We sell equipment to pallet yards that nail decks by hand, and they can no longer find the labour. We want a stationary gantry machine that nails deck boards across three runners.

1. Timber: boards 700 to 1,400 mm long in 100 mm steps, 100 to 140 mm wide, 18 to 25 mm thick. Runners 80 mm wide, 65 mm high, 700 to 1,250 mm long in 50 mm steps. Both are loaded in stacks. A deck weighs up to 40 kg.
2. Nails: loose, as they come in boxes, 50 to 80 mm long with 2.5 to 3.4 mm shanks. Three at each crossing, heads flush. Allow 2.5 kN to drive each nail. One filling is 25 kg.
3. Output: 200 decks of five boards an hour.
4. The operator changes the deck size about once a shift, with ordinary spanners.
5. Space: 6 m by 4 m of concrete floor and 4.5 m clear height. Dry mass no more than 3,000 kg.
6. Supply: 400 V three-phase with neutral from a 32 A socket, 9 kW at most, and compressed air at 6 bar.
7. The halls are unheated and full of sawdust, and reach 40 °C in summer.
8. Any raised working place needs railings to ISO 14122-3 and must carry 1,200 N, a man with a box of nails.
9. People must be kept from moving parts while the machine runs, with a stop button at every working place.
10. Volume is 12 machines a year. Factory cost should stay under €40,000 each.
11. The maker is a small steel fabrication shop. Its mill takes work up to 1 m long, and at this volume no die or mould will pay for itself.

The designer's answer:

**Nine nails at once**

Three nails at three crossings make nine per board, so a full row needs 9 × 2.5 = 22.5 kN. At 200 decks an hour I have 18 s for a deck. One travelling head would need 15 strokes per deck. At 1.6 s down and up that is 24 s before any timber moves, so all nine nails go in together, under a portal with 2,200 mm between its columns.

Air is on site, but at 0.6 MPa the force needs 37,500 mm² of piston: five 100 mm bores in a beam only 140 mm wide. I choose oil at 55 bar. Five 40 mm bores give 5 × 1,257 mm² × 5.5 MPa = 34.6 kN, half as much again as the need. At 62 L/min they lower the ram at 164 mm/s, and a 7.5 kW pump motor fits the supply.

One large cylinder in the middle would be simpler. It bends the upper beam with 34.6 kN × 2.12 m / 4 = 18.3 kN·m. Five cylinders 445 mm apart bring that to 17.3 × 1.06 − 6.9 × (0.89 + 0.445) = 9.1 kN·m. Where the middle barrel passes through, the section modulus is about 107,000 mm³, so the stress is 85 MPa in S355. It returns 1,000 times an hour, so the fatigue of welds and hole edges has to be worked out before release.

That beam is 2,120 mm long and needs five 78 mm holes, which the 1 m mill can't reach. It becomes a welded box: two sawn 10 mm webs and two laser-cut chords. The ram below needs only drilled and tapped holes, so it stays a 140 × 140 × 10 mm tube.

**Setting the depth once**

Stopping the ram by pressure would leave heads proud in hard boards, so I use solid stops. A chuck bar hangs under the ram, comes down 25 mm and lands on two M16 screws. The ram then lands on the chuck bar. Those two screws alone set the depth, with 6 mm either way for board thickness. Bronze pads with 0.2 mm play guide both on C45 bars on the columns.

Each nail waits in a chuck between two sprung jaws of hardened O1, which the punch wedges apart. The punches are 9 mm tool steel, 370 mm long. Held only at its ends, one buckles at π² × 210,000 × 316 / 370² = 4.8 kN against 2.5 kN, and a bush in the chuck steadies it. The middle chuck stands 30 mm out of line with its neighbours, to keep the board from splitting.

Sizes change once a shift, so motors on the heads aren't worth their cost. Each head is clamped to the chuck bar by a strap and two M10 screws. Its punch holder slides in a slot under the ram and follows.

**Loose nails to nine places**

Nine vibrating bowls would sort the nails, but nine bowls and controllers don't fit a €40,000 machine. One box rocked by one air cylinder does. Nails fall into 3.6 mm slots, hang by their heads and slide down a 35° track. A notched picker takes one from each queue, and they drop through 13 mm bore hoses. The cylinder's shortest lever is 130 mm, at the top of the swing: 1,178 N × 0.13 = 153 N·m. The 25 kg of nails need at most 245 N × 0.42 m = 103 N·m, lying at the far end, plus the box itself.

Gravity feed puts the box's pivot at 2,640 mm, so somebody must climb. The floor goes on the portal at 2,195 mm, which leaves 2.3 m of headroom.

**Keeping three runners in step**

Three long cylinders would need about 1.7 m of stroke and wouldn't stay level with one another. I use three 16B chains on one 40 mm shaft. Each draws a sled whose pawl pushes the runner and ducks under the fresh stack on its way back. A 160 cm³ oil motor gives 111 N·m at the 49 bar that reach it. On a 61 mm pitch radius that is 1.8 kN, at 600 mm/s. A 40 kg deck takes about 200 N to slide; the rest is for runners dragged from under their stacks. The encoder reads 381 mm / 2,048 = 0.19 mm per pulse. Hardened plates under the nailing line take 7.5 kN per head.

Boards come from a stack behind the ram. Two 32 mm air cylinders push with 2 × 804 × 0.6 = 965 N. A full stack of the largest boards weighs about 75 kg, and dragging the lowest one out takes 2 × 75 × 9.81 × 0.5 = 740 N.

The finished deck leaves on two chain rails, standing 2.5 mm above the boards' underside so that they take most of its weight and draw it off the bed. Each gearmotor gives 36 N·m / 0.038 m = 940 N. Left-and-right-hand screws set the rails' spacing, driven by a motor, because four carriages must move together.

**Twelve a year**

Frames are sawn hollow section and flat bar, drilled in jigs and welded. Brackets and covers are laser cut and folded. Milling goes where the nail needs it: chucks from pre-hardened 42CrMo4, jaws, funnels. The sleds are milled from continuous-cast iron bar, which needs no pattern. The loaded runs of the feed and outfeed chains lie on HDPE strips, screwed every 240 or 300 mm to stay flat in summer heat. Ribbed sleeves keep sawdust off the ram's piston rods. Cylinders, gearmotors, chains, bearings, valves and electrics are bought.

The cabinet hangs beside the right column, and its cables leave through the floor. Sensor boxes on the chuck bar, infeed and outfeed gather most of the switches, so few cables cross moving joints. The nail hoses bow to the front, for slack when the bar drops or a head is moved.

Assembly starts with the anchored base and tank, then side frames and upper beam, feed channels, chuck bar and heads, ram and cylinders. The board magazine, outfeed, platform, nail feed, cabinet, fences and hoses follow. For service, two 16 mm pins lock the raised ram, and a burst valve guards each of its cylinders.

**Against the brief**

1. Timber: met. Outer heads reach 260 to 760 mm from the middle and need 310 to 660. The magazines take boards of 600 to 1,600 mm, 75 to 150 wide and 16 to 28 thick, and runners of 600 to 1,400. Runner height is fixed at 65 mm; another height means rebuilding.
2. Nails: force met, 31 kN at the 49 bar that reach the ram. Flush heads, one nail per lane per stroke, nails of 50 and 80 mm and a full 25 kg in the rocking box are to be tested. I expect nails much shorter than 50 mm to skip at times. A single lane can't be refilled by itself under program, so a way to make good a missed nail must still be found.
3. Output: to be tested. With 1,250 mm runners, five presses and pushes take 10.7 s, the steps 1.9 s and fresh runners 3.7 s. That is 16.3 s, or about 220 an hour, before starts and stops. These may take 1.7 s a deck, so valve delays and ramps must first be added up.
4. Size change: possible with spanners and hex keys, but heads, channels and magazines are each moved by hand, so the time it takes is to be tested.
5. Space: open until the guards in point 9 are laid out. As drawn it takes 5.2 × 3.5 m with the present fences, and 5.4 m long when the feed's hoods are set for 1,250 mm runners. Its height is 3.3 m, under the 4.5 m. Mass is estimated at 2,500 kg without the missing guards, to be weighed with them.
6. Supply: the socket and the air are met, with about 22 A and 6 bar. The 9 kW isn't shown yet. When the ram lands, all the pump's oil crosses the relief valve. At 70 bar that would take 62 L/min × 7 MPa / 0.85 = 8.5 kW and overload the 7.5 kW pump motor, so the valve is set to 55 bar, which leaves the feed 1.8 kN. With the outfeed and width motors running too, the socket would still give (6.7 + 1.0 + 0.5) / 0.9 = 9.1 kW, so the control program, not yet written, must keep them off while the ram presses. With an 85% pump and 90% motors that makes 62 L/min × 5.5 MPa / 0.85 = 6.7 kW at the pump and (6.7 + 0.5) / 0.9 = 8.0 kW from the socket. A stalled feed with the outfeed running takes (6.7 + 0.7 + 0.5) / 0.9 = 8.8 kW, too close for assumed efficiencies. Both are to be measured, and the valve set lower if they pass 9 kW.
7. Dust, heat and cold: to be tested. That needs heat balances at 40 °C for the oil, with its 80 W/K cooler, and for the closed cabinet, and a sum for starting the pump in cold oil.
8. Raised place: missed. The railing is 1,110 mm high, with a knee rail and kick plates. The front kick plate runs the whole edge up to the landing, since one beside the nail box alone would leave 0.9 m bare. But the landing is open toward the ladder, with no gate there, so ISO 14122-3 is not yet met. The platform's gate must move to the ladder's head, opening inward over a landing 50 mm deeper, or its leaf strikes the far railing. A tube carries the landing plate's inner edge, which would otherwise hang free and see more than 90 MPa under 1,200 N. With 360 mm between tubes the plate sees 1,200 × 360 / 4 / 1,510 mm³ = 72 MPa if 400 mm of its width carries. The platform's own plate spans 450 mm and sees 89 MPa. Both are to be proof-loaded. The ladder is 450 mm wide between its stiles, since 295 mm would be tight with a box of nails. But its treads are only 60 mm deep, and the last step is 107 mm against 260 mm between the others, so they must be rebuilt to the same standard: treads at least 80 mm deep and nine rises of 244 mm, under its limit of 250.
9. Guarding: missed as delivered. There are six stop buttons, a screen behind the ram, an interlocked platform gate and a light barrier. But the fences don't close the cell, the board pusher has no hood, and the loading place is left to the site. The fences must close the cell round the ram and leave the place where decks are lifted off outside it, with an interlocked door and openings that let timber and decks through but no people, and fixed hoods must cover the pusher and every other moving part that somebody loading timber or lifting decks off can reach; whether that fits 6 × 4 m has to be worked out.
10. Cost: not costed; it stays open until parts are quoted and shop hours reckoned. The single nail box, hand-clamped heads and stock sections serve it.
11. Shop limits: met. Nothing longer than 1 m needs the mill, and no piece needs a die or mould of its own.

The changes in points 8 and 9 aren't in the model that follows. The machine can't be released until all of them are made; they keep people from falling or being caught.

design.py (build123d, millimetres) builds the pieces and their assembly, and ends with product, the parts list, where each made piece names the folder of its shop programs. Part 1 of 8:

FILE: design.py
"""Hydraulic pallet deck nailer with loose-nail feed. x runs across the machine, y toward the infeed; the nailing line is y = 0."""
import math
from contextlib import contextmanager
from functools import cache

from build123d import *


# ---- Stock. A tube is (width, height, wall), a bar or plate (x, y, z), an outline its corners with their radii.
LEAF, THIN, SHEET, PLATE_5, PLATE_6, PLATE_8, PLATE_10 = 0.76, 1.9, 3.04, 4.76, 6.35, 7.94, 9.53
CLEAR = {3: 3.4, 4: 4.5, 5: 5.5, 6: 6.6, 8: 9, 10: 11, 12: 13.5, 16: 17.5}  # ISO 273 medium
SINK, SUNK_HEAD = {3: 7.2, 4: 9.6, 5: 12, 6: 14.5, 8: 19, 10: 24}, 2.24  # ISO 10642: countersink; head over d
PITCH = {3: 0.5, 4: 0.7, 5: 0.8, 6: 1, 8: 1.25, 10: 1.5, 12: 1.75, 16: 2}
HEX = {4: (7, 2.8, 3.2), 6: (10, 4, 5.2), 8: (13, 5.3, 6.8), 10: (16, 6.4, 8.4), 12: (18, 7.5, 10.8), 16: (24, 10, 14.8)}  # flats, head, nut
CAP = {3: (5.5, 2.5), 4: (7, 3), 5: (8.5, 4), 6: (10, 5), 8: (13, 6), 10: (16, 8), 12: (18, 10)}  # head, key
WASHER = {6: (6.4, 12, 1.6), 8: (8.4, 16, 1.6), 10: (10.5, 20, 2), 16: (17, 30, 3)}
RIVET_NUT, RIVET_NECK = {6: (9, 14), 8: (11, 16)}, 6  # for thin walls: hole, length; plain length before the thread
SIDES, SLIP_FIT, DOWEL_FIT = (-1, 1), 0.04, 0.02


def grid(us, vs):
    return [(u, v) for u in us for v in vs]


def both(size):
    return (-size, size)


def row(count, pitch, middle=0):
    return [middle + (k - (count - 1) / 2) * pitch for k in range(count)]


def sin(angle):
    return math.sin(math.radians(angle))


def cos(angle):
    return math.cos(math.radians(angle))


def pitch_radius(chain, teeth):
    return chain[0] / 2 / sin(180 / teeth)


# ISO 606 chains: pitch, roller, inside width, outside width, plate height, tooth width
CHAIN_08B, CHAIN_10B, CHAIN_16B = (12.7, 8.51, 7.75, 15, 11.8, 7.2), (15.875, 10.16, 9.65, 17, 14.7, 9.1), (25.4, 15.88, 17.02, 32, 21, 16.2)
IDLER_BEARING = (20, 47, 14, 28.6)  # 6204: bore, outside, width, inner ring
AIR_32, AIR_50 = (32, 47, 94, 12, 30, 18, 26), (50, 65, 106, 20, 40, 27, 37)  # ISO 15552: bore, cap, length, rod, boss, boss length, rod shoulder
AIR_32_SCREWS, AIR_32_THREAD, AIR_PORT = grid(both(16.25), both(16.25)), 22, 14
SWITCH, SWITCH_SCREWS = (26, 40, 12), both(7)  # proximity switch, 4 mm range
SWITCH_GAP, SWITCH_PAD, SWITCH_FLAG = 2, (30, 6, 40), (16, 8, 55)
BARREL_SWITCH, REED, REED_IN = (12, 1, 45), (5, 4, 25), 42  # thread, pitch, length; width, groove depth, length; from the cylinder's end
EARTH_LUG_T = 1.5
SENSOR_BOX, SENSOR_BOX_SCREWS, SOCKETS = (190, 30, 20), both(87), row(12, 13.5)

# ---- The work
BOARD, BOARD_PITCH, BOARDS = (1200, 140, 22), 165, 5
STRINGER, STRINGER_X = (80, 800, 65), row(3, 560)
BED_Z, DECK_Y, DECK_RUN = 585, -520, 1150
BOARD_Z = BED_Z + STRINGER[2]

# ---- Base
BASE_TUBE, ANVIL_TUBE, BASE_TOP = (100, 160, 5), (200, 160, 8), 340
BASE_Z = BASE_TOP - BASE_TUBE[1] / 2
BASE_W, BASE_INSIDE = 2190, 1920
BASE_FRONT, BASE_MIDDLE, BASE_REAR = -360, 700, 2230
BASE_LEG, BASE_FOOT, BASE_ANCHORS = (100, 100, 5), (110, 200, 12), both(78)
CROSS_RAIL, CROSS_RAIL_SCREWS, CROSS_RAIL_TAPS = (1840, 60, 20), (-820, -300, 300, 820), row(45, 40)
CROSS_RAIL_Y = (BASE_FRONT, 0, BASE_MIDDLE, BASE_REAR)
JOINT_PLATE, JOINT_BOLTS = (20, 320, 140), grid(both(133), both(40))
LIGHT_TUBE = (50, 50, 4)

# ---- Portal
COLUMN, COLUMN_X, COLUMN_TOP = (100, 200, 10), 1150, 2115
COLUMN_IN, COLUMN_OUT, COLUMN_BACK = COLUMN_X - COLUMN[0] / 2, COLUMN_X + COLUMN[0] / 2, COLUMN[1] / 2
COLUMN_FOOT, COLUMN_ANCHORS = (120, 320, 12), both(132)
FRAME_TUBE, FRONT_BRACE, REAR_BRACE = (60, 60, 4), 200, 350
BEAM, UPPER_Z, RAM_Z = (140, 140, 10), 1865, 1290
BEAM_FACE = BEAM[0] / 2
UPPER_L = 2 * (COLUMN_IN - 2 * JOINT_PLATE[0])
UPPER_WEB, BEAM_PAD, BARREL_HOLE = 10, (180, 110), 78
GUIDE, GUIDE_Z, GUIDE_SCREWS = (40, 80, 1050), 855, row(5, 240)  # it stands on the column flange
GUIDE_EDGE = COLUMN_IN - GUIDE[0]
DUCT, DUCT_Y, DUCT_Z, DUCT_SCREWS = (25, 90, 1240), -35, 1180, both(560)
STOP_BLOCK, STOP_X, STOP_BLOCK_Z, STOP_BLOCK_SCREWS = (50, 80, 60), 1032, 730, grid(both(26), both(18))  # under the chuck bar
BUTTON_ARM, BUTTON_AT, BUTTON_BOX, BUTTON_SCREWS = 100, (45, 1100), (60, 68, 68), both(18)
SWITCH_PLATE, SWITCH_PLATE_AT, SWITCH_PLATE_BOLTS, RAM_SWITCH = (160, 6, 180), (-1100, 1290), both(50), (50, 65)
LOCK_PIN, LOCK_HOLE, LOCK_SOCKET, LOCK_PARK_Y = (16, 180), 17, 20, -200  # through shoes, pads and guide it holds the raised ram

# ---- Ram and its cylinders
RAM_STROKE, CYLINDER_STROKE, RAM_L, CYLINDER_X = 160, 180, 2054, row(5, 445)
TOP_PIN_Z, FOOT_PIN_Z, PIN_D, PIN_PLAY, PIN_HEAD, PIN_L, PIN_WASHER = 1985, 1440, 25, 0.2, (32, 4), 161, (13, 37, 3)
EYE, BARREL_D, BORE_D, ROD_D, BARREL_L, BARREL_BASE, PISTON_L = (46, 60), 70, 40, 25, 330, 50, 35
EYE_SHANK, EYE_NUT, SLEEVE_MOUTH = (32, 60), (30, 10), 38  # the rod screws 8 either way in its eye, M20 x 1.5, to level the raised ram
OIL_PORTS = (-232, -272)  # G3/8 at the back, the upper one through a gallery to the cap end
G38, G38_PITCH, OIL_PORT_DEPTH, BURST_VALVE_L = 16.66, 1.337, 13, 40
PIN_SPACER_WALL, IDLER_SPACER_WALL = 5, 3
BRACKET_W, BRACKET_R, BRACKET_LAP, BRACKET_BOLTS, BRACKET_EDGE = 140, 35, 43, both(45), 16
SLEEVE_D, SLEEVE_CUFF_D, SLEEVE_Z, SLEEVE_L, SLEEVE_RIBS = 98, 68, 1485, 195, 13
RAM_END, SHOE_Z, DEPTH_FLAG, DEPTH_SWITCH_X = (20, 140, (-215, 135)), 1235, (27, 30, 10), 1011  # the end plates land on the chuck bar's ties
SHOE = [(965, 80), (1098, 80), (1098, -190), (1025, -190), (1000, -70)]  # x from the machine's middle, z from the ram's
SHOE_BOLTS = [(1003, 40), (1010, -30)]
PAD_PLAY, PAD_W, PAD_X, RAM_PAD_SCREWS, BAR_PAD_SCREWS = 0.2, 34, 1080, both(45), both(14)  # the pads are faced to this play on the finished portal
RAM_END_PAD, RAM_END_PAD_SCREWS, BAR_END_PAD_SCREWS = (12.8, 70, 260), both(105), both(20)
KEY_L, PRESSURE_BAR, KEY_SPACER, KEY_KEEPER = 2000, (140, 18), (20, 14), (35, 8)
PRESSURE_SCREWS, KEEPER_SCREWS = row(5, 460), row(6, 380)
KEY_Z = RAM_Z - BEAM[1] / 2 - PRESSURE_BAR[1]
KEEPER_SCREW_Y = (PRESSURE_BAR[0] - KEY_SPACER[0]) / 2
HOLDER_PLAY = 0.4
PUNCH_HOLDER, PUNCH_D, PUNCH_HEAD = (250, 99.2, KEY_SPACER[1] - HOLDER_PLAY), 9, (14, 5)  # so long that its punches draw it along without cocking
PUNCH_L = KEY_Z - RAM_STROKE - (BOARD_Z + BOARD[2]) - 0.5

# ---- Chuck bar and heads
CHUCK_BAR, CHUCK_BAR_Z, CHUCK_BAR_DROP = (2194, 25, 55), 857.5, 25
BAR_TOP, BAR_FACE = CHUCK_BAR_Z + CHUCK_BAR[2] / 2, BEAM_FACE + CHUCK_BAR[1]
BAR_TIE_W, BAR_TIE_X, NAIL_BOX_X = 50, 1022, 850
LONG_PAD_L, NIPPLE_Z = 360, -150  # the rear pads take the hangers' pull, 110 in front of the guides, over 207
HANGER_BLOCK, HANGER_BLOCK_Z, HANGER_BLOCK_SCREWS = (54, 61, 115), 1157.5, [(-17, 35), (17, -35)]
HANGER_AT, HANGER_D, HANGER_L, HANGER_THREADS = (1052, -BEAM_FACE - PLATE_10 - HANGER_BLOCK[1] / 2), 16, 480, (45, 160)
HANGER_FOOT, HANGER_FOOT_SCREWS = (50, 56, 20), both(12)
CHUCK_W, CHUCK_BORE, CHUTE_D, CHUTE_ANGLE, CHUTE_L, CHUTE_WALLS = 22, 16, 15.5, 22, 100, (-14, 11.5)  # the chute ends inside the bore, where an 80 nail can turn upright
THROAT, THROAT_BORES, THROAT_SPIGOT, PUNCH_BUSH = 14, (9.5, 15.3), (12, 3), (10, 16)  # length; outlet and mouth; diameter, length; bore, length
THROAT_SEAT = (15.5, 1.05)  # diameter, depth: the cone of the drill that goes before the reamer
CHUCKS = [(-CHUCK_W, -15), (0, 15), (CHUCK_W, -15)]  # staggered, so that the nails don't split the board
NOSE_Z = 701  # the chuck's heights count from the jaws' tips
CHUCK_FOOT, CHUCK_ROOF, CHUTE_Z, CHUCK_SHOULDER, CHUCK_NOSE, CHUCK_TAIL = 55, 79.3, 96, 132, 27.5, 54
CHUCK_SCREW_Y, CHUCK_SCREW_Z = 30, (144, 171)
JAW = [(0, 0), (7, 0), (27, 58), (27, 78), (2.5, 78), (0, 65)]
JAW_W, JAW_SLOT, JAW_PIN, JAW_PIN_D, JAW_GROOVE, JAW_SWING = 12, 12.4, (14, 65), 5, (9.525, -3.6, 1.5), 6  # groove: cutter, its axis at tip and top
JAW_SPRING, JAW_SPRING_Y = (7, 1.2, 20, 25, 9), 22  # outside, wire, fitted, free, coils
NAIL_TUBE, TUBE_SEAT_D, TUBE_SEAT, TUBE_BEND_R = (16, 1.5), 16.27, 15, 150  # the seat: a 41/64 inch drill
INLET, SIDE_INLET, INLET_SEAT = (85, 5, 102), (55, 29, 90), 30  # straight, bend, straight
NAIL_BORE = NAIL_TUBE[0] - 2 * NAIL_TUBE[1]
RING_SENSOR, RING_AT, HOSE_SEAT, HOSE_COUPLING = (40, 22), 40, 18, (25, 45)  # the ring sits on the plastic coupling, 18 past the steel tube
CARRIER_X, CARRIER_FRONT, CARRIER_CHEEK, CARRIER_WINDOW, CARRIER_PLAY = (-85, 62), (12, 62), (25, 139, 54), (68, 142), 0.8
HEAD_RANGES = [(-200, 300), (-100, 100), (-300, 200)]  # decks 600 to 1600
HEAD_STOPS = [x + move + edge + s * CAP[8][0] / 2 for x, moves in zip(STRINGER_X[::2], HEAD_RANGES[::2]) for move, edge, s in zip(moves, CARRIER_X, SIDES)]
STRAP, STRAP_SCREWS = (24, 188, 20), both(54)

# ---- Timber feed
CHANNEL_GAP, CHANNEL_SIDE, CHANNEL_Y = 84, (6, 240), (-400, 2470)
CHANNEL_OUT = CHANNEL_GAP / 2 + CHANNEL_SIDE[0]
CHANNEL_Z = BASE_TOP + CROSS_RAIL[2] + PLATE_10
CHANNEL_FOOT, CHANNEL_BOLTS, CHANNEL_SLOT = (240, 60), both(80), 40
WEB_T, WEB_TOP, WEB_Y, FEED_STRIP, FEED_STRIP_SCREWS = 8, 486, (-215, 2275), (15, 12), row(9, 300)  # screwed so close that the warm strip stays flat
LEDGE, LEDGE_END, ANVIL_BLOCK, CLINCH_T, CLINCH_SCREWS = (28, 12), 2275, (60, 50), 12, grid(both(22), [15])
FEED_SHAFT_AT, FEED_SHAFT_D, FEED_SHAFT_X, FEED_KEY = (-300, 445), 40, (-1325, 1435), (12, 8, 36)
FEED_TEETH, FEED_SPAN = 15, 105 * CHAIN_16B[0]
SLED, SLED_NOSE, SLED_FORK = (82, 160, 85), 17, (80, 10)  # fork: where it starts, corner radius
SLED_GROOVE, SLED_RECESS, SLED_SLOT = (39, 30.7), (39, 72), (12.6, 48)  # width, height of roof or floor
# The pawl is a tilting dog. Its finger stands over its pin, so a falling stack can't fold it; only a push from behind does
PAWL = [(-12, 66, 3), (-12, 10), (-16, 0), (-7, -12, 8), (12, -12), (30, -14), (38, -14), (38, 0, 5), (16, 17), (0, 34, 8), (0, 66, 3)]
PAWL_W, PAWL_Z, PAWL_PIN, PAWL_SWING, PAWL_SPRING, PAWL_SPRING_X = 12, 62, (10, 80), 61, (8, 0.9, 58, 46, 34), 12.5
PAWL_HOOK, PAWL_HOOK_PIN, SLED_HOOK_PIN = (9, 15), (5, 22), (6, 60)
PAWL_SPRING_EYES = ((PAWL_HOOK_PIN[0] + PAWL_SPRING[1]) / 2, PAWL_SPRING[2] - (SLED_HOOK_PIN[0] + PAWL_SPRING[1]) / 2)  # where the two pins lie in its hooks
SLED_HOOK = (PAWL_HOOK[0] + PAWL_SPRING_EYES[1] - PAWL_SPRING_EYES[0], PAWL_Z + PAWL_HOOK[1])
PAWL_Y = STRINGER[1] - BOARD[1] / 2 - PAWL[0][0]
ATTACHMENT_T, ATTACHMENT_TOP, ATTACHMENT_HOLES = 3.2, 34, grid(both(CHAIN_16B[0] / 2), [23])  # straight two-hole attachment of a 16B chain
ATTACHMENT_AT = (FEED_SHAFT_AT[0] + 45.5 * CHAIN_16B[0], FEED_SHAFT_AT[1] + round(pitch_radius(CHAIN_16B, FEED_TEETH)))
CHAIN_GRIPS = [(ATTACHMENT_AT[0] + y, ATTACHMENT_AT[1] + z) for y, z in ATTACHMENT_HOLES]
FEED_RANGE, KEYWAY_ANGLE = (-1360, PAWL_Y - SLED_NOSE - ANVIL_BLOCK[0] / 2), 4 * 360 / FEED_TEETH
SLED_STOP_W = 25
SLED_STOP = (PAWL_Y - FEED_RANGE[0] + SLED[1] - SLED_NOSE + SLED_STOP_W / 2, 533)
FEED_SWITCHES, STRINGER_SWITCH, BOARD_SWITCH = grid((120, 2220), [503]), (0, 597), (-25, 590)  # reference and rear limit; timber on the nailing line
RETURN_RAIL, RETURN_RAIL_Y, RETURN_TIE, RETURN_TIE_Y = (15, 6), (-380, 2400), (40, 6), (350, 1080, 1630, 1850)  # the slack run's rollers lie on it; the ties pass beside the oil cooler
HOOD_L, HOOD_Z, HOOD_SCREWS, HOOD_HOLES = 980, (548, 620), grid((70, 370), [562]), row(23, 50, 1710)  # it is moved with the rear upright
TAIL_COVER = (198, -9, -148)  # its back, roof and foot, from the sled stop
GUARD_H, GUARD_LEG, GUARD_Z, GUARD_SCREW = 170, 32, 480, 20
SHAFT_BRACKET_H, SHAFT_BRACKET_Y, SHAFT_BRACKET_LIP, SHAFT_BRACKET_BOLTS = 180, (-100, 360), 70, grid((245, 335), both(45))
FLANGE_BEARING_BOLTS, FLANGE_BEARING_T = both(72), 16  # UCFL208
STEADY_TILT = 50  # a like bearing on each channel takes its chain's pull off the shaft
STEADY_BOLTS = [(FEED_SHAFT_AT[0] - r * cos(STEADY_TILT), FEED_SHAFT_AT[1] + r * sin(STEADY_TILT)) for r in FLANGE_BEARING_BOLTS]
LANTERN, LANTERN_FLANGE, LANTERN_BOLTS = (90, 4, 275), 116, grid(both(46), both(46))
OIL_MOTOR_SPIGOT, OIL_MOTOR_BOLTS = 82.5, both(53.2)  # SAE A
OIL_MOTOR_X = COLUMN_OUT + PLATE_6 + 2 * PLATE_10 + LANTERN[2]
COUPLING_GAP, ENCODER_SCREWS = 10, both(55)
AXLE_OVER, TENSION_OFF, TENSION_BLOCK, TENSION_Y, TENSION_SLOT = 22, 10, (20, 16, 20), -45, 20
STRINGER_UPRIGHT, STRINGER_UPRIGHT_Y, STRINGER_UPRIGHT_Z, UPRIGHT_SCREWS = (90, 600), (470, 1290), 440, grid((30, 80), [20])
STRINGER_GATE, PAWL_GATE = 75, 35  # over the bed: one stringer leaves in front, only the pawl behind
UPRIGHT_LINER, UPRIGHT_BUTTON_Z = (40, 429), 520  # the liners make the magazine as narrow as the channel
REAR_UPRIGHT_HOLES = row(18, 50, 1435)  # stringers 600 to 1400

# ---- Board magazine and pusher
TABLE_LIFT, BOARD_GATE = 3, 30  # the stack lies clear of the stringers
GATE_W, BLADE_H, BLADE_GAP, BLADE_SLOT, BLADE_BOLT_Z = 80, 120, 3, 12, 775  # the blades are set this far over one board of 16 to 28
TABLE_Z = BOARD_Z + TABLE_LIFT
MAGAZINE_Y, MAGAZINE_UPRIGHT, MAGAZINE_X, MAGAZINE_Z = 300, (128, 156, 767), 608, TABLE_Z + BOARD_GATE
BACK_STOP, BACK_STOP_Y, BACK_STOP_BOLTS, BACK_STOP_SLOT, MAGAZINE_BACK = (60, 42), 72, grid([25], both(300)), (25, 104), 120  # boards 75 to 150 wide
HOLD_DOWN, HOLD_DOWN_W, HOLD_DOWN_R, HOLD_DOWN_SET = [(0, 250), (0, 184), (-180, 0), (-192, 8)], 60, 4, -35  # set: when free, the upper bend is so much flatter, so the knee presses on the board
MAGAZINE_FACE = MAGAZINE_Y - MAGAZINE_UPRIGHT[1] / 2 - PLATE_10
MAGAZINE_BAR, MAGAZINE_BAR_Z, MAGAZINE_BAR_SCREWS = (2060, 20, 60), 895, both(16)
MAGAZINE_HOLES = [s * x for s in SIDES for x in row(2, 50, 55) + row(12, 50, 605)]  # boards 600 to 1600; under 1000 the gates take the innermost pairs
MAGAZINE_ROD_D, MAGAZINE_ROD_Z, GATE_ROD_L, GATE_ROD_Z, ROD_EYE = 20, 1005, 960, 720, (40, 36, 40)
MAGAZINE_BRACKET, MAGAZINE_BRACKET_Z, MAGAZINE_BRACKET_BOLTS = (150, 135, 200), 950, both(65)
MAGAZINE_CARRIER, MAGAZINE_CARRIER_X, GATE_X, MAGAZINE_BOLTS = (-95, 45, 195), 655, 355, both(25)
TABLE_X, TABLE_Y, TABLE_STRIP, TABLE_STRIP_SCREWS = 150, (90, 840), (40, 730, 10), row(3, 300)
TABLE_TOP = TABLE_Z - TABLE_STRIP[2]
PUSH_STROKE, PUSH_Z, PUSH_PLATE, PUSH_BAR, TONGUE, PUSH_LUG = 320, 704, (60, 10, 145), (800, 50, 12), (40, 14), (40, 106, 18)
PUSH_TOP, PUSH_SLOT, PUSH_BOLTS = TABLE_Z + 0.5 + TONGUE[1], (-93, -35), (-60, -40)  # the slot brings any board's middle under the nails
PUSH_Y, ROD_NUT_T = BOARD[1] / 2 + PUSH_STROKE, 5  # drawn back, it stands 18 behind the back stops
TONGUE_L = TABLE_Y[1] + PUSH_PLATE[1] - AIR_32[6] - ROD_NUT_T - PUSH_Y - PUSH_BAR[1]
BACK_STOP_H = MAGAZINE_UPRIGHT[2] + 2 * (MAGAZINE_Z - PUSH_TOP - 1.5)  # down to just over the pusher

# ---- Clear screen between the loader and the ram
SCREEN_T, SCREEN_W, SCREEN_Y, SCREEN_Z, SCREEN_POST, SCREEN_STUD = 5, 2110, 168, (690, 1830), (12, 50, 1100), 20
SCREEN_POST_X, SCREEN_POST_SCREWS = MAGAZINE_BAR[0] / 2 + PLATE_6 + SCREEN_POST[0] / 2, (710, 825, 1075, 1425, 1770)
SCREEN_STUDS, SCREEN_SPACERS, SCREEN_SPACER, SCREEN_HOLE = grid(row(4, 445), [1810]), grid(both(250), [MAGAZINE_BAR_Z]), (16, 3.5), 24

# ---- Outfeed
OUT_BEAM, OUT_TOP, OUT_LEG, OUT_LEG_X, OUT_LEG_Z = (80, 140, 8), 530, (80, 80, 4), 790, (277, 535)
OUT_L, OUT_Z = 2 * OUT_LEG_X - OUT_LEG[0], OUT_TOP - OUT_BEAM[1] / 2
OUT_FRONT, SCREW_OFF, SCREW_Z, LINK_SPAN, WIDTH_SPAN, WIDTH_TEETH = -2460, 84, 483, 86 * CHAIN_08B[0], 14 * CHAIN_08B[0], 13
OUT_REAR = OUT_FRONT + 2 * SCREW_OFF + LINK_SPAN
LEG_INSERT, LEG_INSERT_L, OUT_FOOT, OUT_ANCHORS = (70, 70, 4), 470, (80, 180, 12), both(66)
LEG_PAD, LEG_PAD_Z, LEG_SCREWS = (12, 40, 80), 335, both(22)
TIE_X, TIE_PLATE, TIE_BOLTS = 277, (195, 70, 8), both(72)
LINK_X, LINK_GUARD_X, LINK_GUARD_Z, GUARD_LUG, GUARD_LUG_SCREWS = 72, (58, 102), (-42, 39), (12, 20, 40), both(11)
OUT_BETWEEN = OUT_REAR - OUT_FRONT - OUT_BEAM[0]
LINK_GUARD_L, LINK_GUARD_SCREWS = OUT_BETWEEN - 4, grid(both((OUT_BETWEEN - GUARD_LUG[1]) / 2), GUARD_LUG_SCREWS)
WIDTH_GUARD_X, WIDTH_GUARD_DEEP, WIDTH_GUARD_Z, WIDTH_GUARD_NOTCHES, WIDTH_LUG_Z = (-778, -734), 106, (-224, 38), (20, 40), -70
SLIDE_RAIL, SLIDE_RAIL_X, SLIDE_RAIL_SCREWS = (600, 20, 17.5), 357, row(5, 140)
CARRIAGE, CARRIAGE_SCREWS, CARRIAGE_OFF = (77, 44, 30), grid(both(18), both(16)), 68
CENTRE_PLATE, CENTRE_BOLTS, STEADY, STEADY_SCREWS = (110, 165, 15), grid(both(25), [20]), (30, 56), both(19)
SCREW_D, SCREW_LEAD, SCREW_END_D, SCREW_SHOULDER, SCREW_END, SCREW_SPROCKET_X = 20, 4, 15, 708, 772, 745
SCREW_BLOCK, SCREW_BLOCK_SCREWS, BUSH = (20, 62, 64), both(22), (21, 27, 3)  # bush: outside, flange, flange thickness
SCREW_BLOCK_X = SCREW_SHOULDER + 0.2 + BUSH[2] + SCREW_BLOCK[0] / 2
LEAD_NUT, LEAD_NUT_SCREWS = (32, 30, 58, 10), both(23)
CABLE_RAIL, CABLE_RAIL_Z, CABLE_RAIL_SLOTS, CABLE_RAIL_SCREWS = (1250, 12, 32), 504, row(44, 27), both(610)
RAIL_X, RAIL_RANGE, RAIL_TUBE, RAIL_Z, RAIL_SHORT = 340, (-175, 210), (40, 80, 3), 590, 55
OUT_TEETH, OUT_SPAN, DRIVE_Y = 15, 131 * CHAIN_10B[0], -2570
CHAIN_LIFT = 2.5  # over the boards' underside, so the chains bear three quarters of a finished deck and draw it off the ledges
DRIVE_Z = BOARD_Z + CHAIN_LIFT - CHAIN_10B[4] / 2 - pitch_radius(CHAIN_10B, OUT_TEETH)
RAIL_L, RAIL_STRIP, RETURN_STRIP, RAIL_STRIP_SCREWS = OUT_SPAN - 2 * RAIL_SHORT, (9, 7.5 + CHAIN_LIFT), (25, 8), row(9, 240)  # screwed so close that the warm strips stay flat
MOTOR_SPACER, MOTOR_SPACER_Y, GEAR_SPIGOT, GEAR_BOLTS = (18, 100, 60), 115, 60, grid(both(31), both(31))
MOTOR_PLATE = [(-66, 50), (54, 50, 5), (54, 24), (175, 24, 5), (175, -52, 5), (54, -52), (54, -107, 5), (-66, -107)]  # about the drive's axis
MOTOR_71, MOTOR_63, MOTOR_132 = (138, 96, 88), (120, 100, 82), (258, 320, 105)  # diameter, length of fins, of cowl
GEAR_L, GEAR_SHIELD, MOTOR_GLAND, WIDTH_GEAR_L, WIDTH_FACE = 84, 134, 158, 140, -706
MOTOR_LUG, MOTOR_TIES, MOTOR_FLANGE_BOLTS = 14, grid(both(66), [0]) + grid([0], both(66)), grid(both(47), [0]) + grid([0], both(47))
MOTOR_FACE = RAIL_TUBE[0] / 2 + MOTOR_SPACER[0] + PLATE_8
COVER, COVER_LIP, COVER_Y, COVER_Z, COVER_SCREWS = (93, 124, 157), 25, -71, -28.5, grid([15], both(55))
RAMP = [(-30, -35, 10), (40, -35, 10), (365, 20, 10), (365, 152, 10), (-30, 229, 10)]  # about the front screw's axis
NUT_PLATE, SADDLE, IDLER_CHEEK = (64, -35, 135), (80, 60, 8, 50), (-130, 38, 64)
SCREW_Y = (OUT_FRONT + SCREW_OFF, OUT_REAR - SCREW_OFF)
WIDTH_ANGLE, WIDTH_BOLTS = 3 * 360 / WIDTH_TEETH, grid(both(40), both(25))
WIDTH_MOTOR_Y, WIDTH_MOTOR_Z = SCREW_Y[0] + WIDTH_SPAN * cos(WIDTH_ANGLE), SCREW_Z - WIDTH_SPAN * sin(WIDTH_ANGLE)
WIDTH_FOOT = WIDTH_MOTOR_Y - OUT_FRONT - OUT_BEAM[0] / 2 - PLATE_8
WIDTH_PLATE, WIDTH_PLATE_AT, WIDTH_PLATE_BOLTS = (130, 205), (-643, 342.5), grid(both(40), [80])
WIDTH_SWITCH_X, WIDTH_SWITCH_Z, DECK_SWITCH_Y, DECK_SWITCH_Z = (-155, -560), 512, -1000, 605
JUNCTION_BOX, JUNCTION_X, JUNCTION_Z, JUNCTION_SCREWS = (30, 64, 22), 695, 420, both(10)
STOP_Y, STOP_STROKE, STOP_SHELF_Z, STOP_PIN = -95, 80, 385, (30, 154)  # y from the rear beam's face
STOP_TUBE, STOP_SLEEVE = 45, (40, 4.5, 60)  # the raised pin stays in its sleeve, so no blow reaches the rod
STOP_BACK, STOP_BACK_BOLTS, STOP_PLATE = (92, 10, 175), grid(both(33), (425, 508)), (92, 120, 12)

# ---- Platform and ladder
PLATFORM, PLATFORM_Y, HEAD_BAR_T, PLATFORM_MIDDLE = (2400, 880), 90, 15, 50
PLATFORM_Z = COLUMN_TOP + HEAD_BAR_T + FRAME_TUBE[1] / 2
PLATFORM_TOP = PLATFORM_Z + FRAME_TUBE[1] / 2
FLOOR_Z = PLATFORM_TOP + PLATE_5
PLATFORM_X = (PLATFORM[0] - FRAME_TUBE[0]) / 2
PLATFORM_FRONT, PLATFORM_REAR = row(2, PLATFORM[1] - FRAME_TUBE[0], PLATFORM_Y)
PLATFORM_BOLTS, PLATFORM_BUSH, TREAD_SCREWS, AIR_HOLE = both(280), (24, 5), row(4, 600), (520, 300, 50)
CORNER_PLATE, CORNER_PLATE_X, CORNER_BOLTS = (130, 5, 56), -1132, (15, 48)
OUTRIGGER_L, LANDING_SCREWS = 480, both(170)
LANDING_BAY, LANDING_W, LANDING_BEAM_L, LANDING_LEDGE = OUTRIGGER_L + FRAME_TUBE[0], 680, 720, (300, 25, 12)  # 500 clear between its posts
LANDING_X, LANDING_FRONT, RAILING_GAP_X = PLATFORM_X - LANDING_BAY / 2, PLATFORM_FRONT - LANDING_BAY, PLATFORM_X - LANDING_BAY
OUTRIGGER_X = (990, PLATFORM_X, RAILING_GAP_X)
RAILING, RAILING_H, RAILING_Z, RAILING_FOOT, RAILING_FOOT_BOLTS, KICK_H = (40, 40, 2), 1100, (570, 1070), (130, 60, 20), both(45), 120  # ISO 14122-3
INNER_POSTS, LANDING_POSTS = both(RAILING_GAP_X), (RAILING_GAP_X, PLATFORM_X)
GATE_AXIS, GATE_L, GATE_TUBE, GATE_PLATE_T, GATE_Z, GATE_BOLTS, GATE_SWING = (-40, 47), 490, (25, 2), 5, sum(RAILING_Z) / 2, both(110), 90.9  # axis: from its post
LADDER_X, LADDER_Y, LADDER_LEAN, STILE, STILE_L, LADDER_INSIDE = 2105, -565, 20, (70, 25, 2), 2500, 450
TREAD, TREAD_Z = (60, 25, 2), [255 + 260 * k for k in range(8)]
HANDRAIL, HANDRAIL_OFF, HANDRAIL_R, HANDRAIL_ENDS, HANDRAIL_STAY = (25, 3), 165, 75, (770, 2440), 1750
LADDER_LUG, LADDER_BUSH = (145, 8, 44), (20, 4)

# ---- Nail feed
OUTLET_X, OUTLET_Y, OUTLET_Z = row(9, 60), -250, 2040
OUTLET_STRIP, OUTLET_STRIP_Z, OUTLET_EAR = (690, 40), 2062, 38
TRACK_SLOPE, TRACK_RUN, NAIL_SLOT, PIVOT_GAP = 35, 170, 3.6, 0.5  # the pivot lies on the undersides of track and box
TRACK_LEVEL, SLOT_END, DROP_AT, DROP_HOLE = (-30, 15), (-11, 3.75), (8, -3.75), 12  # from an outlet; the track ends level, so the first nail hangs square
SLOT_X = [x + SLOT_END[0] for x in OUTLET_X]
PIVOT_Y, PIVOT_Z = OUTLET_Y + TRACK_LEVEL[1] + TRACK_RUN * cos(TRACK_SLOPE), 2640  # the rocking box stays 110 from the railing
TRACK_Z = PIVOT_Z - TRACK_RUN * sin(TRACK_SLOPE)
LANE_GATE, LANE_GATE_AT, LANE_GATE_SLIDE = ((-14, 20), 16), (20, -148), 10  # its screw: from the slot, and from the pivot
HOPPER, HOPPER_ROCK, HOPPER_SLOT_L, BAFFLE_Y, BAFFLE_NOTCH, HOPPER_PIN = (580, 420, 180), TRACK_SLOPE, 220, 45, (10, 7), (140, 100)
GRID_RODS = [(150, 40), (150, 85), (150, 130)]  # they break up the heap
COMB_Y, COMB_H, COMB_NOTCH = 70, 118, (16, 98)
BOSS, SHOULDER, PIVOT_BUSH = (40, 30), (16, 20), 22
BOSS_FACE = HOPPER[0] / 2 + PLATE_5 + BOSS[1]
CHEEK_X = BOSS_FACE + 1 + BUSH[2]
STAND_FOOT, STAND_FOOT_AT, STAND_BOLT_X, STAND_BOLT_Y = (90, 640, 10), (338, 0), 365, (PLATFORM_FRONT + 14, PLATFORM_MIDDLE)
ROCK_AT, ROCK_STROKE, ROCK_TAIL, ROCK_EYE, ROCK_LUG = (280, 2243), 200, 340, 106, (24, 44, 62)  # tail and eye: the pins from the cylinder's face
FUNNEL_BAR, FUNNEL_Z, FUNNEL_MOUTH, FUNNEL_DEPTH = (45, 50), 2410, 30, 32
FUNNEL_TUBE, FUNNEL_SLOT = (2.5, 75), 6.4  # wall, length: it stands round the hanging nail up to the picker
PICKER, PICKER_Y, PICKER_Z, PICKER_STROKE, PICKER_PIN, PICKER_WAY = (730, 32), -10.75, -3.2, 20, 8, (32.6, 5.8)  # from the outlets and the track's underside
PICKER_NOTCH, PICKER_WINDOW = (4, 4.8), (26, 11)
PICKER_FORK, PICKER_FORK_W, PICKER_BRACKET_SCREWS = 45, 13, grid(both(11), [-48])
PICKER_BRACKET = (PICKER[0] / 2 - PICKER_PIN + PICKER_STROKE / 2 + PICKER_FORK - CHEEK_X - PLATE_8 - SHEET, 44, 26)

# ---- Hydraulic unit and air
TANK, TANK_Y, TANK_TOP, TANK_LID, TANK_BOLTS = (900, 900, 250), 1330, 300, (920, 1060), both(400)
TANK_BEARER_Y = 505
VALVE_BLOCK, VALVE_AT, VALVE_SCREWS = (120, 310, 80), (130, -250), grid(both(45), both(142))  # between the channels at every setting
VALVES = [(-25, 66, 250), (36, 46, 210)]  # NG10, NG6: x, width, length over the coils
SAFETY_VALVE_L, SAFETY_VALVE_SCREWS, SAFETY_COIL = 70, grid(both(48), [0]), (38, 75)  # flanged to the block's inlet
SAFETY_VALVE_AT = (VALVE_AT[0], VALVE_AT[1] - (VALVE_BLOCK[1] + SAFETY_VALVE_L) / 2)
COOLER, COOLER_AT, COOLER_BOLTS = (300, 300, 120), (1450, 304), grid(both(170), [-20])
FILTER_AT, FILLER_AT, LEVEL_AT, LID_PORT, LID_PORT_SCREWS, SUCTION_Z = (130, 190), (-130, 250), (-130, -250), 62, both(45), -200
SOCKET, G1, G1_PITCH, SUCTION_D = (50, 22), 33.25, 2.309, 30
TANK_PORTS, TANK_BAFFLE = [(0, SUCTION_Z), (-300, -232)], (-200, -50)  # suction, and the drain, its lip level with the floor; the baffle's free end and top
HATCH, HATCH_HOLE, HATCH_X, HATCH_GASKET, HATCH_SCREWS = (230, 410), (170, 350), -315, (3, 2.5), grid(both(100), row(4, 126)) + grid([0], both(189))  # gasket: free, squeezed
SKID, SKID_X, SKID_Y, SKID_POST_H = (60, 40), 108, (-1130, -560), 285
PUMP_MOTOR_Y, PUMP_L, PUMP_MOTOR_H, PUMP_MOTOR_FEET = -635, 205, 132, (-89, -267)  # IEC 132M, feet 216 x 178
SKID_TIE, SKID_TIE_Y = (156, 60, 12), (-1100, -590)
MANIFOLD, MANIFOLD_SCREWS, MANIFOLD_X = (280, 60, 80), both(120), 222
ISLAND, ISLAND_Z, AIR_UNIT_Z, AIR_SCREWS = (70, 55, 220), 1560, 1290, both(100)

# ---- Cabinet and guards
CABINET, CABINET_X, CABINET_Z, ROOF_OVER = (740, 300, 740), 1725, 830, 16
CABINET_ARM, CABINET_ARM_X, CABINET_ARM_BOLTS = (60, 40, 4), (1115, 2095), grid(both(320), [24])
CABINET_STAY, CABINET_STAY_AT, CABINET_STAY_BOLTS = (300, 8, 70), (1270, 1100), both(18)
CABINET_Y = COLUMN_BACK + CABINET_STAY[1]
GLAND = {16: (20, 10, 22), 20: (24, 13, 25), 25: (30, 17, 28)}  # EN 62444: flats, bore, height
GLANDS, GLAND_THREADS = grid(row(16, 37), [75]) + grid(row(4, 37), [115]), [16] * 4 + [20] * 4 + [16] * 7 + [25] + [16] * 4
DOOR, DOORWAY, GASKET_T, DOOR_SPACER = (690, 704), (650, 668), 3, (9, 2)  # the spacers leave the foam squeezed by a third
DOOR_SCREWS = grid(both((DOOR[0] + DOORWAY[0]) / 4), row(3, 320, CABINET[2] / 2))
HINGE_Z, HINGE_H, HINGE_X, HINGE_SCREWS = (200, 540), 50, (-32, 15), both(15)  # x from the door's edge
FLOOR_EARTH, DOOR_EARTH, COLUMN_EARTH_Z, SWITCH_BLOCK = (-330, 160), (280, 300), 700, (54, 20, 80)
DOOR_CONTROLS, PANEL_CUT = ((0, 560), (-230, 560), (230, 560), (-230, 460)), (190, 136)  # touch panel, stop button, main switch, reset button
CHASSIS, CHASSIS_Y, CHASSIS_SCREWS, EARTH_AT = (630, 660), 22, grid(both(295), (60, 680)), (235, 230)
DIN_L, DIN_X, DIN_Z, DIN_SCREWS = 440, -70, (130, 360, 590), both(208)  # EN 60715, 35 x 7.5
TERMINAL_RAIL_L, TERMINAL_RAIL_SCREWS = 620, both(298)
DEVICES = {  # rail, places along it, width, depth, height, terminals a side
    "Plc": (2, [30], 175, 80, 100, 32), "Safety relay": (2, [-90], 45, 110, 100, 8), "Power supply": (2, [-225], 60, 115, 120, 4),
    "Control breaker": (2, [-270], 18, 75, 85, 1), "Fuse module": (2, [-155], 70, 80, 90, 8), "Valve amplifier": (2, [140], 23, 110, 100, 4), "Coupling relay": (2, row(3, 20, 190), 18, 75, 85, 2),
    "Circuit breaker": (1, row(3, 56, -170), 54, 75, 85, 3), "Contactor": (1, row(4, 48, 25), 45, 90, 80, 4), "Terminal row": (0, [0], 570, 50, 55, 57)}
WIRE_DUCT_Z, INVERTER, INVERTER_AT, INVERTER_SCREWS = (245, 475), (90, 140, 180), (235, 400), both(98)
POST, POST_H, POST_FOOT, POST_ANCHORS, POST_RIB = (50, 50, 3), 2015, (140, 96, 12), both(52), (120, 45)
POST_HOLE, POST_HOLE_Z = 13, (165, 225, 1000, 1145)
PANEL, PANEL_Z, PANEL_FRAME, MESH, WIRE, PANEL_LUG_Z, PANEL_SCREW = (950, 1900), 1060, (20, 30), (50, 30), 3, both(860), 13
POST_NUTS = grid(both(POST[1] / 2 - PANEL_SCREW), [PANEL_Z + z - POST_FOOT[2] for z in PANEL_LUG_Z])
LEFT_FENCE, RIGHT_FENCE, RIGHT_FENCE_SKEW = (-1220, -2635), (845, -1960), 2  # the end post's corner toward the machine and the panel
POST_BUTTON_Z = 1550  # the outfeed's stop button, on the left end post
PLUG_AT, AIR_COUPLING_AT = (1420, 1300, 36), (1330, 1500, 13)  # they lie on the floor
BARRIER_AT, BARRIER_FOOT, BARRIER_POLE, BARRIER_H = (1535, -1122), 230, (30, 30, 3), 860
BARRIER_ANCHORS, BARRIER_LENS, REFLECTOR = both(80), 24, (40, 4)


# ==== Features. Each works on the part being built. A size is centred, a pair is (from, to).
# Points across an axis are (y, z) for X, (x, z) for Y and (x, y) for Z.
X, Y, Z, CUT = "X", "Y", "Z", Mode.SUBTRACT
ACROSS = {X: Plane.YZ, Y: Plane.XZ, Z: Plane.XY}
THROUGH, MIDDLE = 6000, [(0, 0)]


def span(size):
    return tuple(sorted(size)) if isinstance(size, tuple) else (-size / 2, size / 2)


def outline(corners):
    """A polygon; a third number rounds that corner."""
    with BuildSketch(mode=Mode.PRIVATE) as shape:
        turn = sum(a[0] * b[1] - a[1] * b[0] for a, b in zip(corners, corners[1:] + corners[:1]))
        Polygon(*[c[:2] for c in corners[::1 if turn > 0 else -1]], align=None)
        for c in corners:
            if len(c) > 2 and c[2]:
                fillet(shape.vertices().sort_by_distance(c[:2])[0], c[2])
    return shape.sketch


def oblong(u, v, r=0):
    (u0, u1), (v0, v1) = span(u), span(v)
    return outline([(u0, v0, r), (u1, v0, r), (u1, v1, r), (u0, v1, r)])


def folded(path, t, r=None):
    """The section of a bent sheet, with an inside radius of 1.25 t if none is given; the metal lies left of the path."""
    ways = [(Vector(b) - Vector(a)).normalized() for a, b in zip(path, path[1:])]
    near, far, r = [], [], r or 1.25 * t
    for p, a, b in zip(path, ways[:1] + ways, ways + ways[-1:]):
        turn = round(a.cross(b).Z, 6)
        out = Vector(0, 0, t).cross(a + b) / (1 + a.dot(b))
        near.append((*p, turn and (r if turn < 0 else r + t)))
        far.append((p[0] + out.X, p[1] + out.Y, turn and (r + t if turn < 0 else r)))
    return outline(near + far[::-1])


def prism(sketch, axis, along, mode=Mode.ADD):
    low, high = span(along)
    plane = ACROSS[axis].offset(-high if axis == Y else low)
    extrude(plane * sketch, amount=high - low, dir=plane.z_dir, mode=mode)


def bar(x, y, z, mode=Mode.ADD):
    with Locations(tuple(sum(span(s)) / 2 for s in (x, y, z))):
        Box(*(span(s)[1] - span(s)[0] for s in (x, y, z)), mode=mode)


def tube(section, axis, along):
    w, h, wall = section
    with BuildSketch(mode=Mode.PRIVATE) as shape:
        RectangleRounded(w, h, 2 * wall)
        RectangleRounded(w - 2 * wall, h - 2 * wall, wall, mode=CUT)
    prism(shape.sketch, axis, along)


def rounds(d, axis, along, at=MIDDLE, mode=Mode.ADD):
    with BuildSketch(mode=Mode.PRIVATE) as shape:
        with Locations(*at):
            Circle(d / 2)
    prism(shape.sketch, axis, along, mode)


def holes(d, axis, at=MIDDLE, along=THROUGH):
    rounds(d, axis, along, at, CUT)


def clear(size, axis, at=MIDDLE, along=THROUGH):
    holes(CLEAR[size], axis, at, along)


def tapped(size, axis, at=MIDDLE, along=THROUGH):
    holes(size, axis, at, along)


def rivet_holes(size, axis, at, along):
    holes(RIVET_NUT[size][0], axis, at, along)


def counterbored(size, axis, at, heads):
    clear(size, axis, at)
    holes(CAP[size][0] + 1, axis, at, heads)


def countersunk(size, axis, at, face, out=1):
    """face: where the heads lie along the axis; out: the side that it looks to."""
    k = "XYZ".index(axis)
    with Locations(*[Plane((*p[:k], face, *p[k:]), z_dir=[out * (n == k) for n in range(3)]) for p in at]):
        CounterSinkHole(CLEAR[size] / 2, SINK[size] / 2, counter_sink_angle=90)


def tube_seat(*mouths, depth=TUBE_SEAT):
    """Drilled for a nail tube."""
    r, hanging = TUBE_SEAT_D / 2, (Align.CENTER, Align.CENTER, Align.MAX)
    with Locations(*mouths):
        Cylinder(r, depth, align=hanging, mode=CUT)
        with Locations((0, 0, -depth)):
            Cone(0, r, 0.6 * r, align=hanging, mode=CUT)


def slots(d, length, axis, at, along=THROUGH, angle=0):
    with BuildSketch(mode=Mode.PRIVATE) as shape:
        with Locations(*at):
            SlotCenterToCenter(length, d, rotation=angle)
    prism(shape.sketch, axis, along, CUT)


def hexagon(flats, along, mode=Mode.ADD):
    with BuildSketch(mode=Mode.PRIVATE) as shape:
        RegularPolygon(flats / 2, 6, major_radius=False)
    prism(shape.sketch, Z, along, mode)


def turned(profile, mode=Mode.ADD):
    """(radius, z) points, revolved about z."""
    revolve(Plane.XZ * outline(profile), Axis.Z, mode=mode)


def mitre(length, width, axis):
    """Cuts both ends of a tube along x at 45 degrees; length is that of its centre line, the long side is the negative one."""
    prism(outline([(-length / 2 - width, -width), (length / 2 + width, -width), (length / 2 - width, width), (width - length / 2, width)]), axis, THROUGH, Mode.INTERSECT)


# ==== Base
@cache
def make_base_end_beam():
    with BuildPart() as beam:
        tube(BASE_TUBE, X, BASE_W)
        rivet_holes(8, Z, grid(CROSS_RAIL_SCREWS, [0]), (0, BASE_TUBE[1]))
    return beam.part


@cache
def make_base_middle_beam():
    with BuildPart() as beam:
        tube(BASE_TUBE, X, BASE_INSIDE)
        rivet_holes(8, Z, grid(CROSS_RAIL_SCREWS, [0]), (0, BASE_TUBE[1]))
        tapped(4, Y, grid(SENSOR_BOX_SCREWS, [0]), (-BASE_TUBE[0], 0))
    return beam.part


@cache
def make_anvil_beam():
    with BuildPart() as beam:
        tube(ANVIL_TUBE, X, BASE_INSIDE)
        tapped(8, Z, grid(CROSS_RAIL_SCREWS, [0]), (0, ANVIL_TUBE[1]))
    return beam.part


@cache
def make_base_side_beam():
    with BuildPart() as beam:
        tube(BASE_TUBE, Y, BASE_REAR - BASE_FRONT - BASE_TUBE[0])
        rivet_holes(8, X, [(COOLER_AT[0] + y - (BASE_FRONT + BASE_REAR) / 2, COOLER_AT[1] + z - BASE_Z) for y, z in COOLER_BOLTS], (-BASE_TUBE[0], 0))
        holes(LOCK_HOLE, Z, [(0, LOCK_PARK_Y - (BASE_FRONT + BASE_REAR) / 2)])  # the ram's lock pin is kept here
    return beam.part


@cache
def make_base_cap():
    with BuildPart() as cap:
        prism(oblong(BASE_TUBE[0] - BASE_TUBE[2], BASE_TUBE[1] - BASE_TUBE[2], 1.5 * BASE_TUBE[2]), X, PLATE_5)
    return cap.part


@cache
def make_base_leg():
    with BuildPart() as leg:
        tube(BASE_LEG, Z, (0, BASE_TOP - BASE_TUBE[1] - BASE_FOOT[2]))
        clear(6, Y, [(0, BASE_LEG[0])], (0, BASE_LEG[1]))  # vent
    return leg.part


@cache
def make_base_foot():
    with BuildPart() as foot:
        bar(*BASE_FOOT)
        clear(12, Z, grid([0], BASE_ANCHORS))
    return foot.part


@cache
def make_joint_pad():
    with BuildPart() as pad:
        bar(*JOINT_PLATE)
        tapped(16, X, JOINT_BOLTS)
    return pad.part


@cache
def make_tank_bearer():
    with BuildPart() as bearer:
        tube(LIGHT_TUBE, X, BASE_INSIDE)
        rivet_holes(8, Z, grid(TANK_BOLTS, [0]), (0, LIGHT_TUBE[1]))
    return bearer.part


@cache
def make_table_post():
    with BuildPart() as post:
        tube(LIGHT_TUBE, Z, (0, TABLE_TOP - LIGHT_TUBE[1] - BASE_Z + BASE_TUBE[1] / 4))
    return post.part


@cache
def make_table_beam():
    with BuildPart() as beam:
        tube(LIGHT_TUBE, Y, TABLE_Y[1] - TABLE_Y[0])
        tapped(5, Z, grid([0], TABLE_STRIP_SCREWS), (0, LIGHT_TUBE[1]))
    return beam.part


@cache
def make_push_cylinder_plate():
    with BuildPart() as plate:
        bar(PUSH_PLATE[0], (0, PUSH_PLATE[1]), (PUSH_PLATE[0] / 2 - PUSH_PLATE[2], PUSH_PLATE[0] / 2))
        holes(AIR_32[4] + 1, Y)
        clear(6, Y, AIR_32_SCREWS)  # ISO 15552, bore 32
    return plate.part


@cache
def make_table_strip():
    with BuildPart() as strip:
        bar(*TABLE_STRIP[:2], (0, TABLE_STRIP[2]))
        countersunk(5, Z, grid([0], TABLE_STRIP_SCREWS), TABLE_STRIP[2])
    return strip.part


@cache
def make_cross_rail():
    with BuildPart() as rail:
        bar(*CROSS_RAIL[:2], (0, CROSS_RAIL[2]))
        tapped(10, Z, grid(CROSS_RAIL_TAPS, [0]))
        countersunk(8, Z, grid(CROSS_RAIL_SCREWS, [0]), CROSS_RAIL[2])
    return rail.part


# ==== Portal
def column_features(side):
    """What both columns have; heights count from the floor."""
    inner, outer, back = (0, -side * COLUMN[0]), (0, side * COLUMN[0]), (0, COLUMN[1])
    tube(COLUMN, Z, (COLUMN_FOOT[2], COLUMN_TOP))
    tapped(10, X, [(0, GUIDE_Z + z) for z in GUIDE_SCREWS], inner)
    tapped(10, X, [(FEED_SHAFT_AT[0] + y, FEED_SHAFT_AT[1] + z) for y, z in SHAFT_BRACKET_BOLTS], outer)
    tapped(5, X, [(DUCT_Y, DUCT_Z + z) for z in DUCT_SCREWS], outer)
    tapped(10, Y, [(0, MAGAZINE_BRACKET_Z + z) for z in MAGAZINE_BRACKET_BOLTS], back)

@cache
def make_left_column():
    with BuildPart() as column:
        column_features(-1)
        tapped(8, Y, [(0, SWITCH_PLATE_AT[1] + z) for z in SWITCH_PLATE_BOLTS], (0, COLUMN[1]))
    return column.part


@cache
def make_right_column():
    with BuildPart() as column:
        column_features(1)
        tapped(8, Y, [(0, CABINET_STAY_AT[1] + z) for z in CABINET_STAY_BOLTS], (0, COLUMN[1]))
        tapped(6, Y, [(0, at + z) for at in (ISLAND_Z, AIR_UNIT_Z) for z in AIR_SCREWS] + [(0, COLUMN_EARTH_Z)], (0, COLUMN[1]))
    return column.part


@cache
def make_column_foot():
    with BuildPart() as foot:
        bar(*COLUMN_FOOT)
        clear(12, Z, grid([0], COLUMN_ANCHORS))
    return foot.part


@cache
def make_column_flange():
    with BuildPart() as flange:
        bar(*JOINT_PLATE)
        clear(16, X, JOINT_BOLTS)
    return flange.part


@cache
def make_head_bar():
    with BuildPart() as head:
        bar(COLUMN[0], PLATFORM[1], (0, HEAD_BAR_T))
        tapped(12, Z, grid([PLATFORM_X - COLUMN_X], PLATFORM_BOLTS))
    return head.part


@cache
def make_front_brace():
    with BuildPart() as brace:
        tube(FRAME_TUBE, X, 3 * FRONT_BRACE)
        mitre(FRONT_BRACE / cos(45), FRAME_TUBE[0], Y)
        clear(6, Z, along=(0, FRAME_TUBE[1]))  # vent
    return brace.part


@cache
def make_rear_brace():
    with BuildPart() as brace:
        tube(FRAME_TUBE, X, 3 * REAR_BRACE)
        mitre(REAR_BRACE / cos(45), FRAME_TUBE[0], Y)
        clear(6, Z, along=(0, FRAME_TUBE[1]))  # vent
    return brace.part


@cache
def make_stop_block():
    with BuildPart() as block:
        bar((-STOP_BLOCK[0], 0), *STOP_BLOCK[1:])
        tapped(16, Z, [(STOP_X - GUIDE_EDGE, 0)], (-12, STOP_BLOCK[2]))
        clear(12, X, STOP_BLOCK_SCREWS)
    return block.part


@cache
def make_button_arm():
    with BuildPart() as arm:
        tube(FRAME_TUBE, X, BUTTON_ARM)
    return arm.part


@cache
def make_button_plate():
    with BuildPart() as plate:
        prism(oblong(*BUTTON_BOX[1:], 5), X, (-PLATE_6, 0))
        tapped(4, X, grid(BUTTON_SCREWS, [0]))
    return plate.part


def upper_web_features():
    bar(UPPER_L, UPPER_WEB, BEAM[1])
    tapped(10, Y, [(x + dx, BEAM[1] / 2 - BRACKET_LAP + BRACKET_EDGE) for x, dx in grid(CYLINDER_X, BRACKET_BOLTS)])


@cache
def make_upper_front_web():
    with BuildPart() as web:
        upper_web_features()
    return web.part


@cache
def make_upper_rear_web():
    with BuildPart() as web:
        upper_web_features()
        tapped(8, Y, [(MANIFOLD_X + x, 0) for x in MANIFOLD_SCREWS])
    return web.part


@cache
def make_upper_chord():  # the beam is a welded box, since a tube of its length doesn't go on the mill
    with BuildPart() as chord:
        bar(UPPER_L, BEAM[0] - 2 * UPPER_WEB, PLATE_8)
        holes(BARREL_HOLE, Z, grid(CYLINDER_X, [0]))
    return chord.part


@cache
def make_beam_pad():
    with BuildPart() as pad:
        prism(oblong(*BEAM_PAD, 5), Z, (-PLATE_10, 0))
        holes(BARREL_HOLE, Z)
    return pad.part


@cache
def make_screen_stud():
    with BuildPart() as stud:
        bar(SCREEN_STUD, (BEAM_FACE - SCREEN_Y, 0), SCREEN_STUD)
        tapped(6, Y, along=(-18, 0))
    return stud.part


@cache
def make_guide():
    with BuildPart() as guide:
        bar((-GUIDE[0], 0), *GUIDE[1:])
        countersunk(10, X, grid([0], GUIDE_SCREWS), -GUIDE[0], -1)
        tapped(12, X, [(y, STOP_BLOCK_Z + z - GUIDE_Z) for y, z in STOP_BLOCK_SCREWS], (-GUIDE[0], 28 - GUIDE[0]))
        holes(LOCK_SOCKET, Y, [(PAD_X - COLUMN_IN, RAM_Z - GUIDE_Z)])
    return guide.part


@cache
def make_cable_duct():
    with BuildPart() as duct:
        prism(folded([(DUCT[0], DUCT[1] / 2), (0, DUCT[1] / 2), (0, -DUCT[1] / 2), (DUCT[0], -DUCT[1] / 2)], THIN), Z, DUCT[2])
        clear(5, X, grid([0], DUCT_SCREWS))
    return duct.part


@cache
def make_switch_plate():
    with BuildPart() as plate:
        bar(SWITCH_PLATE[0], (0, SWITCH_PLATE[1]), SWITCH_PLATE[2])
        clear(8, Y, grid([-COLUMN_X - SWITCH_PLATE_AT[0]], SWITCH_PLATE_BOLTS))
    return plate.part


@cache
def make_switch_pad():  # brings the switch to 2.5 from the ram's shoe
    with BuildPart() as pad:
        bar(SWITCH_PAD[0], (-SWITCH_PAD[1], 0), SWITCH_PAD[2])
        tapped(3, Y, grid(SWITCH_SCREWS, [0]))
    return pad.part


# ==== Ram
def bracket_features(pin_z):
    """A flared plate whose foot laps over a beam; z = 0 is the beam's top."""
    half, lean = BRACKET_W / 2, 15
    flare = BRACKET_R / cos(lean) + (pin_z - 8) * sin(lean) / cos(lean)
    edge = [(half, -BRACKET_LAP, 5), (half, 8, 5), (flare, 8), (BRACKET_R * cos(lean), pin_z + BRACKET_R * sin(lean))]
    prism(outline(edge + [(-c[0], *c[1:]) for c in edge[::-1]]), Y, PLATE_10)
    rounds(2 * BRACKET_R, Y, PLATE_10, [(0, pin_z)])
    holes(PIN_D, Y, [(0, pin_z)])
    clear(10, Y, grid(BRACKET_BOLTS, [BRACKET_EDGE - BRACKET_LAP]))


@cache
def make_cylinder_bracket():
    with BuildPart() as bracket:
        bracket_features(TOP_PIN_Z - UPPER_Z - BEAM[1] / 2)
    return bracket.part


@cache
def make_cylinder_foot():
    with BuildPart() as foot:
        bracket_features(FOOT_PIN_Z - RAM_Z - BEAM[1] / 2)
    return foot.part


@cache
def make_cylinder_pin():
    r, head = (PIN_D - PIN_PLAY) / 2, PIN_HEAD[0] / 2
    with BuildPart() as pin:
        turned([(0, -PIN_HEAD[1]), (head - 1, -PIN_HEAD[1]), (head, 1 - PIN_HEAD[1]), (head, 0), (r, 0), (r, PIN_L - 1), (r - 1, PIN_L), (0, PIN_L)])
        tapped(12, Z, along=(PIN_L - 38, PIN_L))
    return pin.part


@cache
def make_pin_spacer():
    with BuildPart() as spacer:
        rounds(PIN_D + 1 + 2 * PIN_SPACER_WALL, Z, (BEAM[0] - EYE[1]) / 2 - 1)
        holes(PIN_D + 1, Z)
    return spacer.part


@cache
def make_ram_beam():
    with BuildPart() as beam:
        tube(BEAM, X, RAM_L)
        tapped(10, Y, [(x + dx, BEAM[1] / 2 - BRACKET_LAP + BRACKET_EDGE) for x, dx in grid(CYLINDER_X, BRACKET_BOLTS)])
        tapped(10, Y, [(s * x, z) for s, (x, z) in grid(SIDES, SHOE_BOLTS)])
        tapped(10, Z, grid(PRESSURE_SCREWS, both(BEAM[0] / 4)), (-BEAM[1], 0))
    return beam.part


@cache
def make_ram_end_plate():
    with BuildPart() as plate:
        bar(RAM_END[0], RAM_END[1] - 2, RAM_END[2])
        tapped(6, X, grid([0], RAM_END_PAD_SCREWS))
    return plate.part


@cache
def make_depth_flag():
    with BuildPart() as flag:
        bar((-DEPTH_FLAG[0], 0), DEPTH_FLAG[1], (0, DEPTH_FLAG[2]))
    return flag.part


@cache
def make_ram_end_pad():
    with BuildPart() as pad:
        bar((0, RAM_END_PAD[0]), *RAM_END_PAD[1:])
        countersunk(6, X, grid([0], RAM_END_PAD_SCREWS), RAM_END_PAD[0])
    return pad.part


@cache
def make_ram_shoe():
    with BuildPart() as shoe:
        prism(outline([(x - PAD_X, z, 5) for x, z in SHOE]), Y, PLATE_10)
        clear(10, Y, [(x - PAD_X, z) for x, z in SHOE_BOLTS])
        clear(8, Y, grid([0], RAM_PAD_SCREWS))
        holes(LOCK_HOLE, Y)
        tapped(8, Y, [(HANGER_AT[0] + x - PAD_X, HANGER_BLOCK_Z + z - RAM_Z) for x, z in HANGER_BLOCK_SCREWS])
    return shoe.part
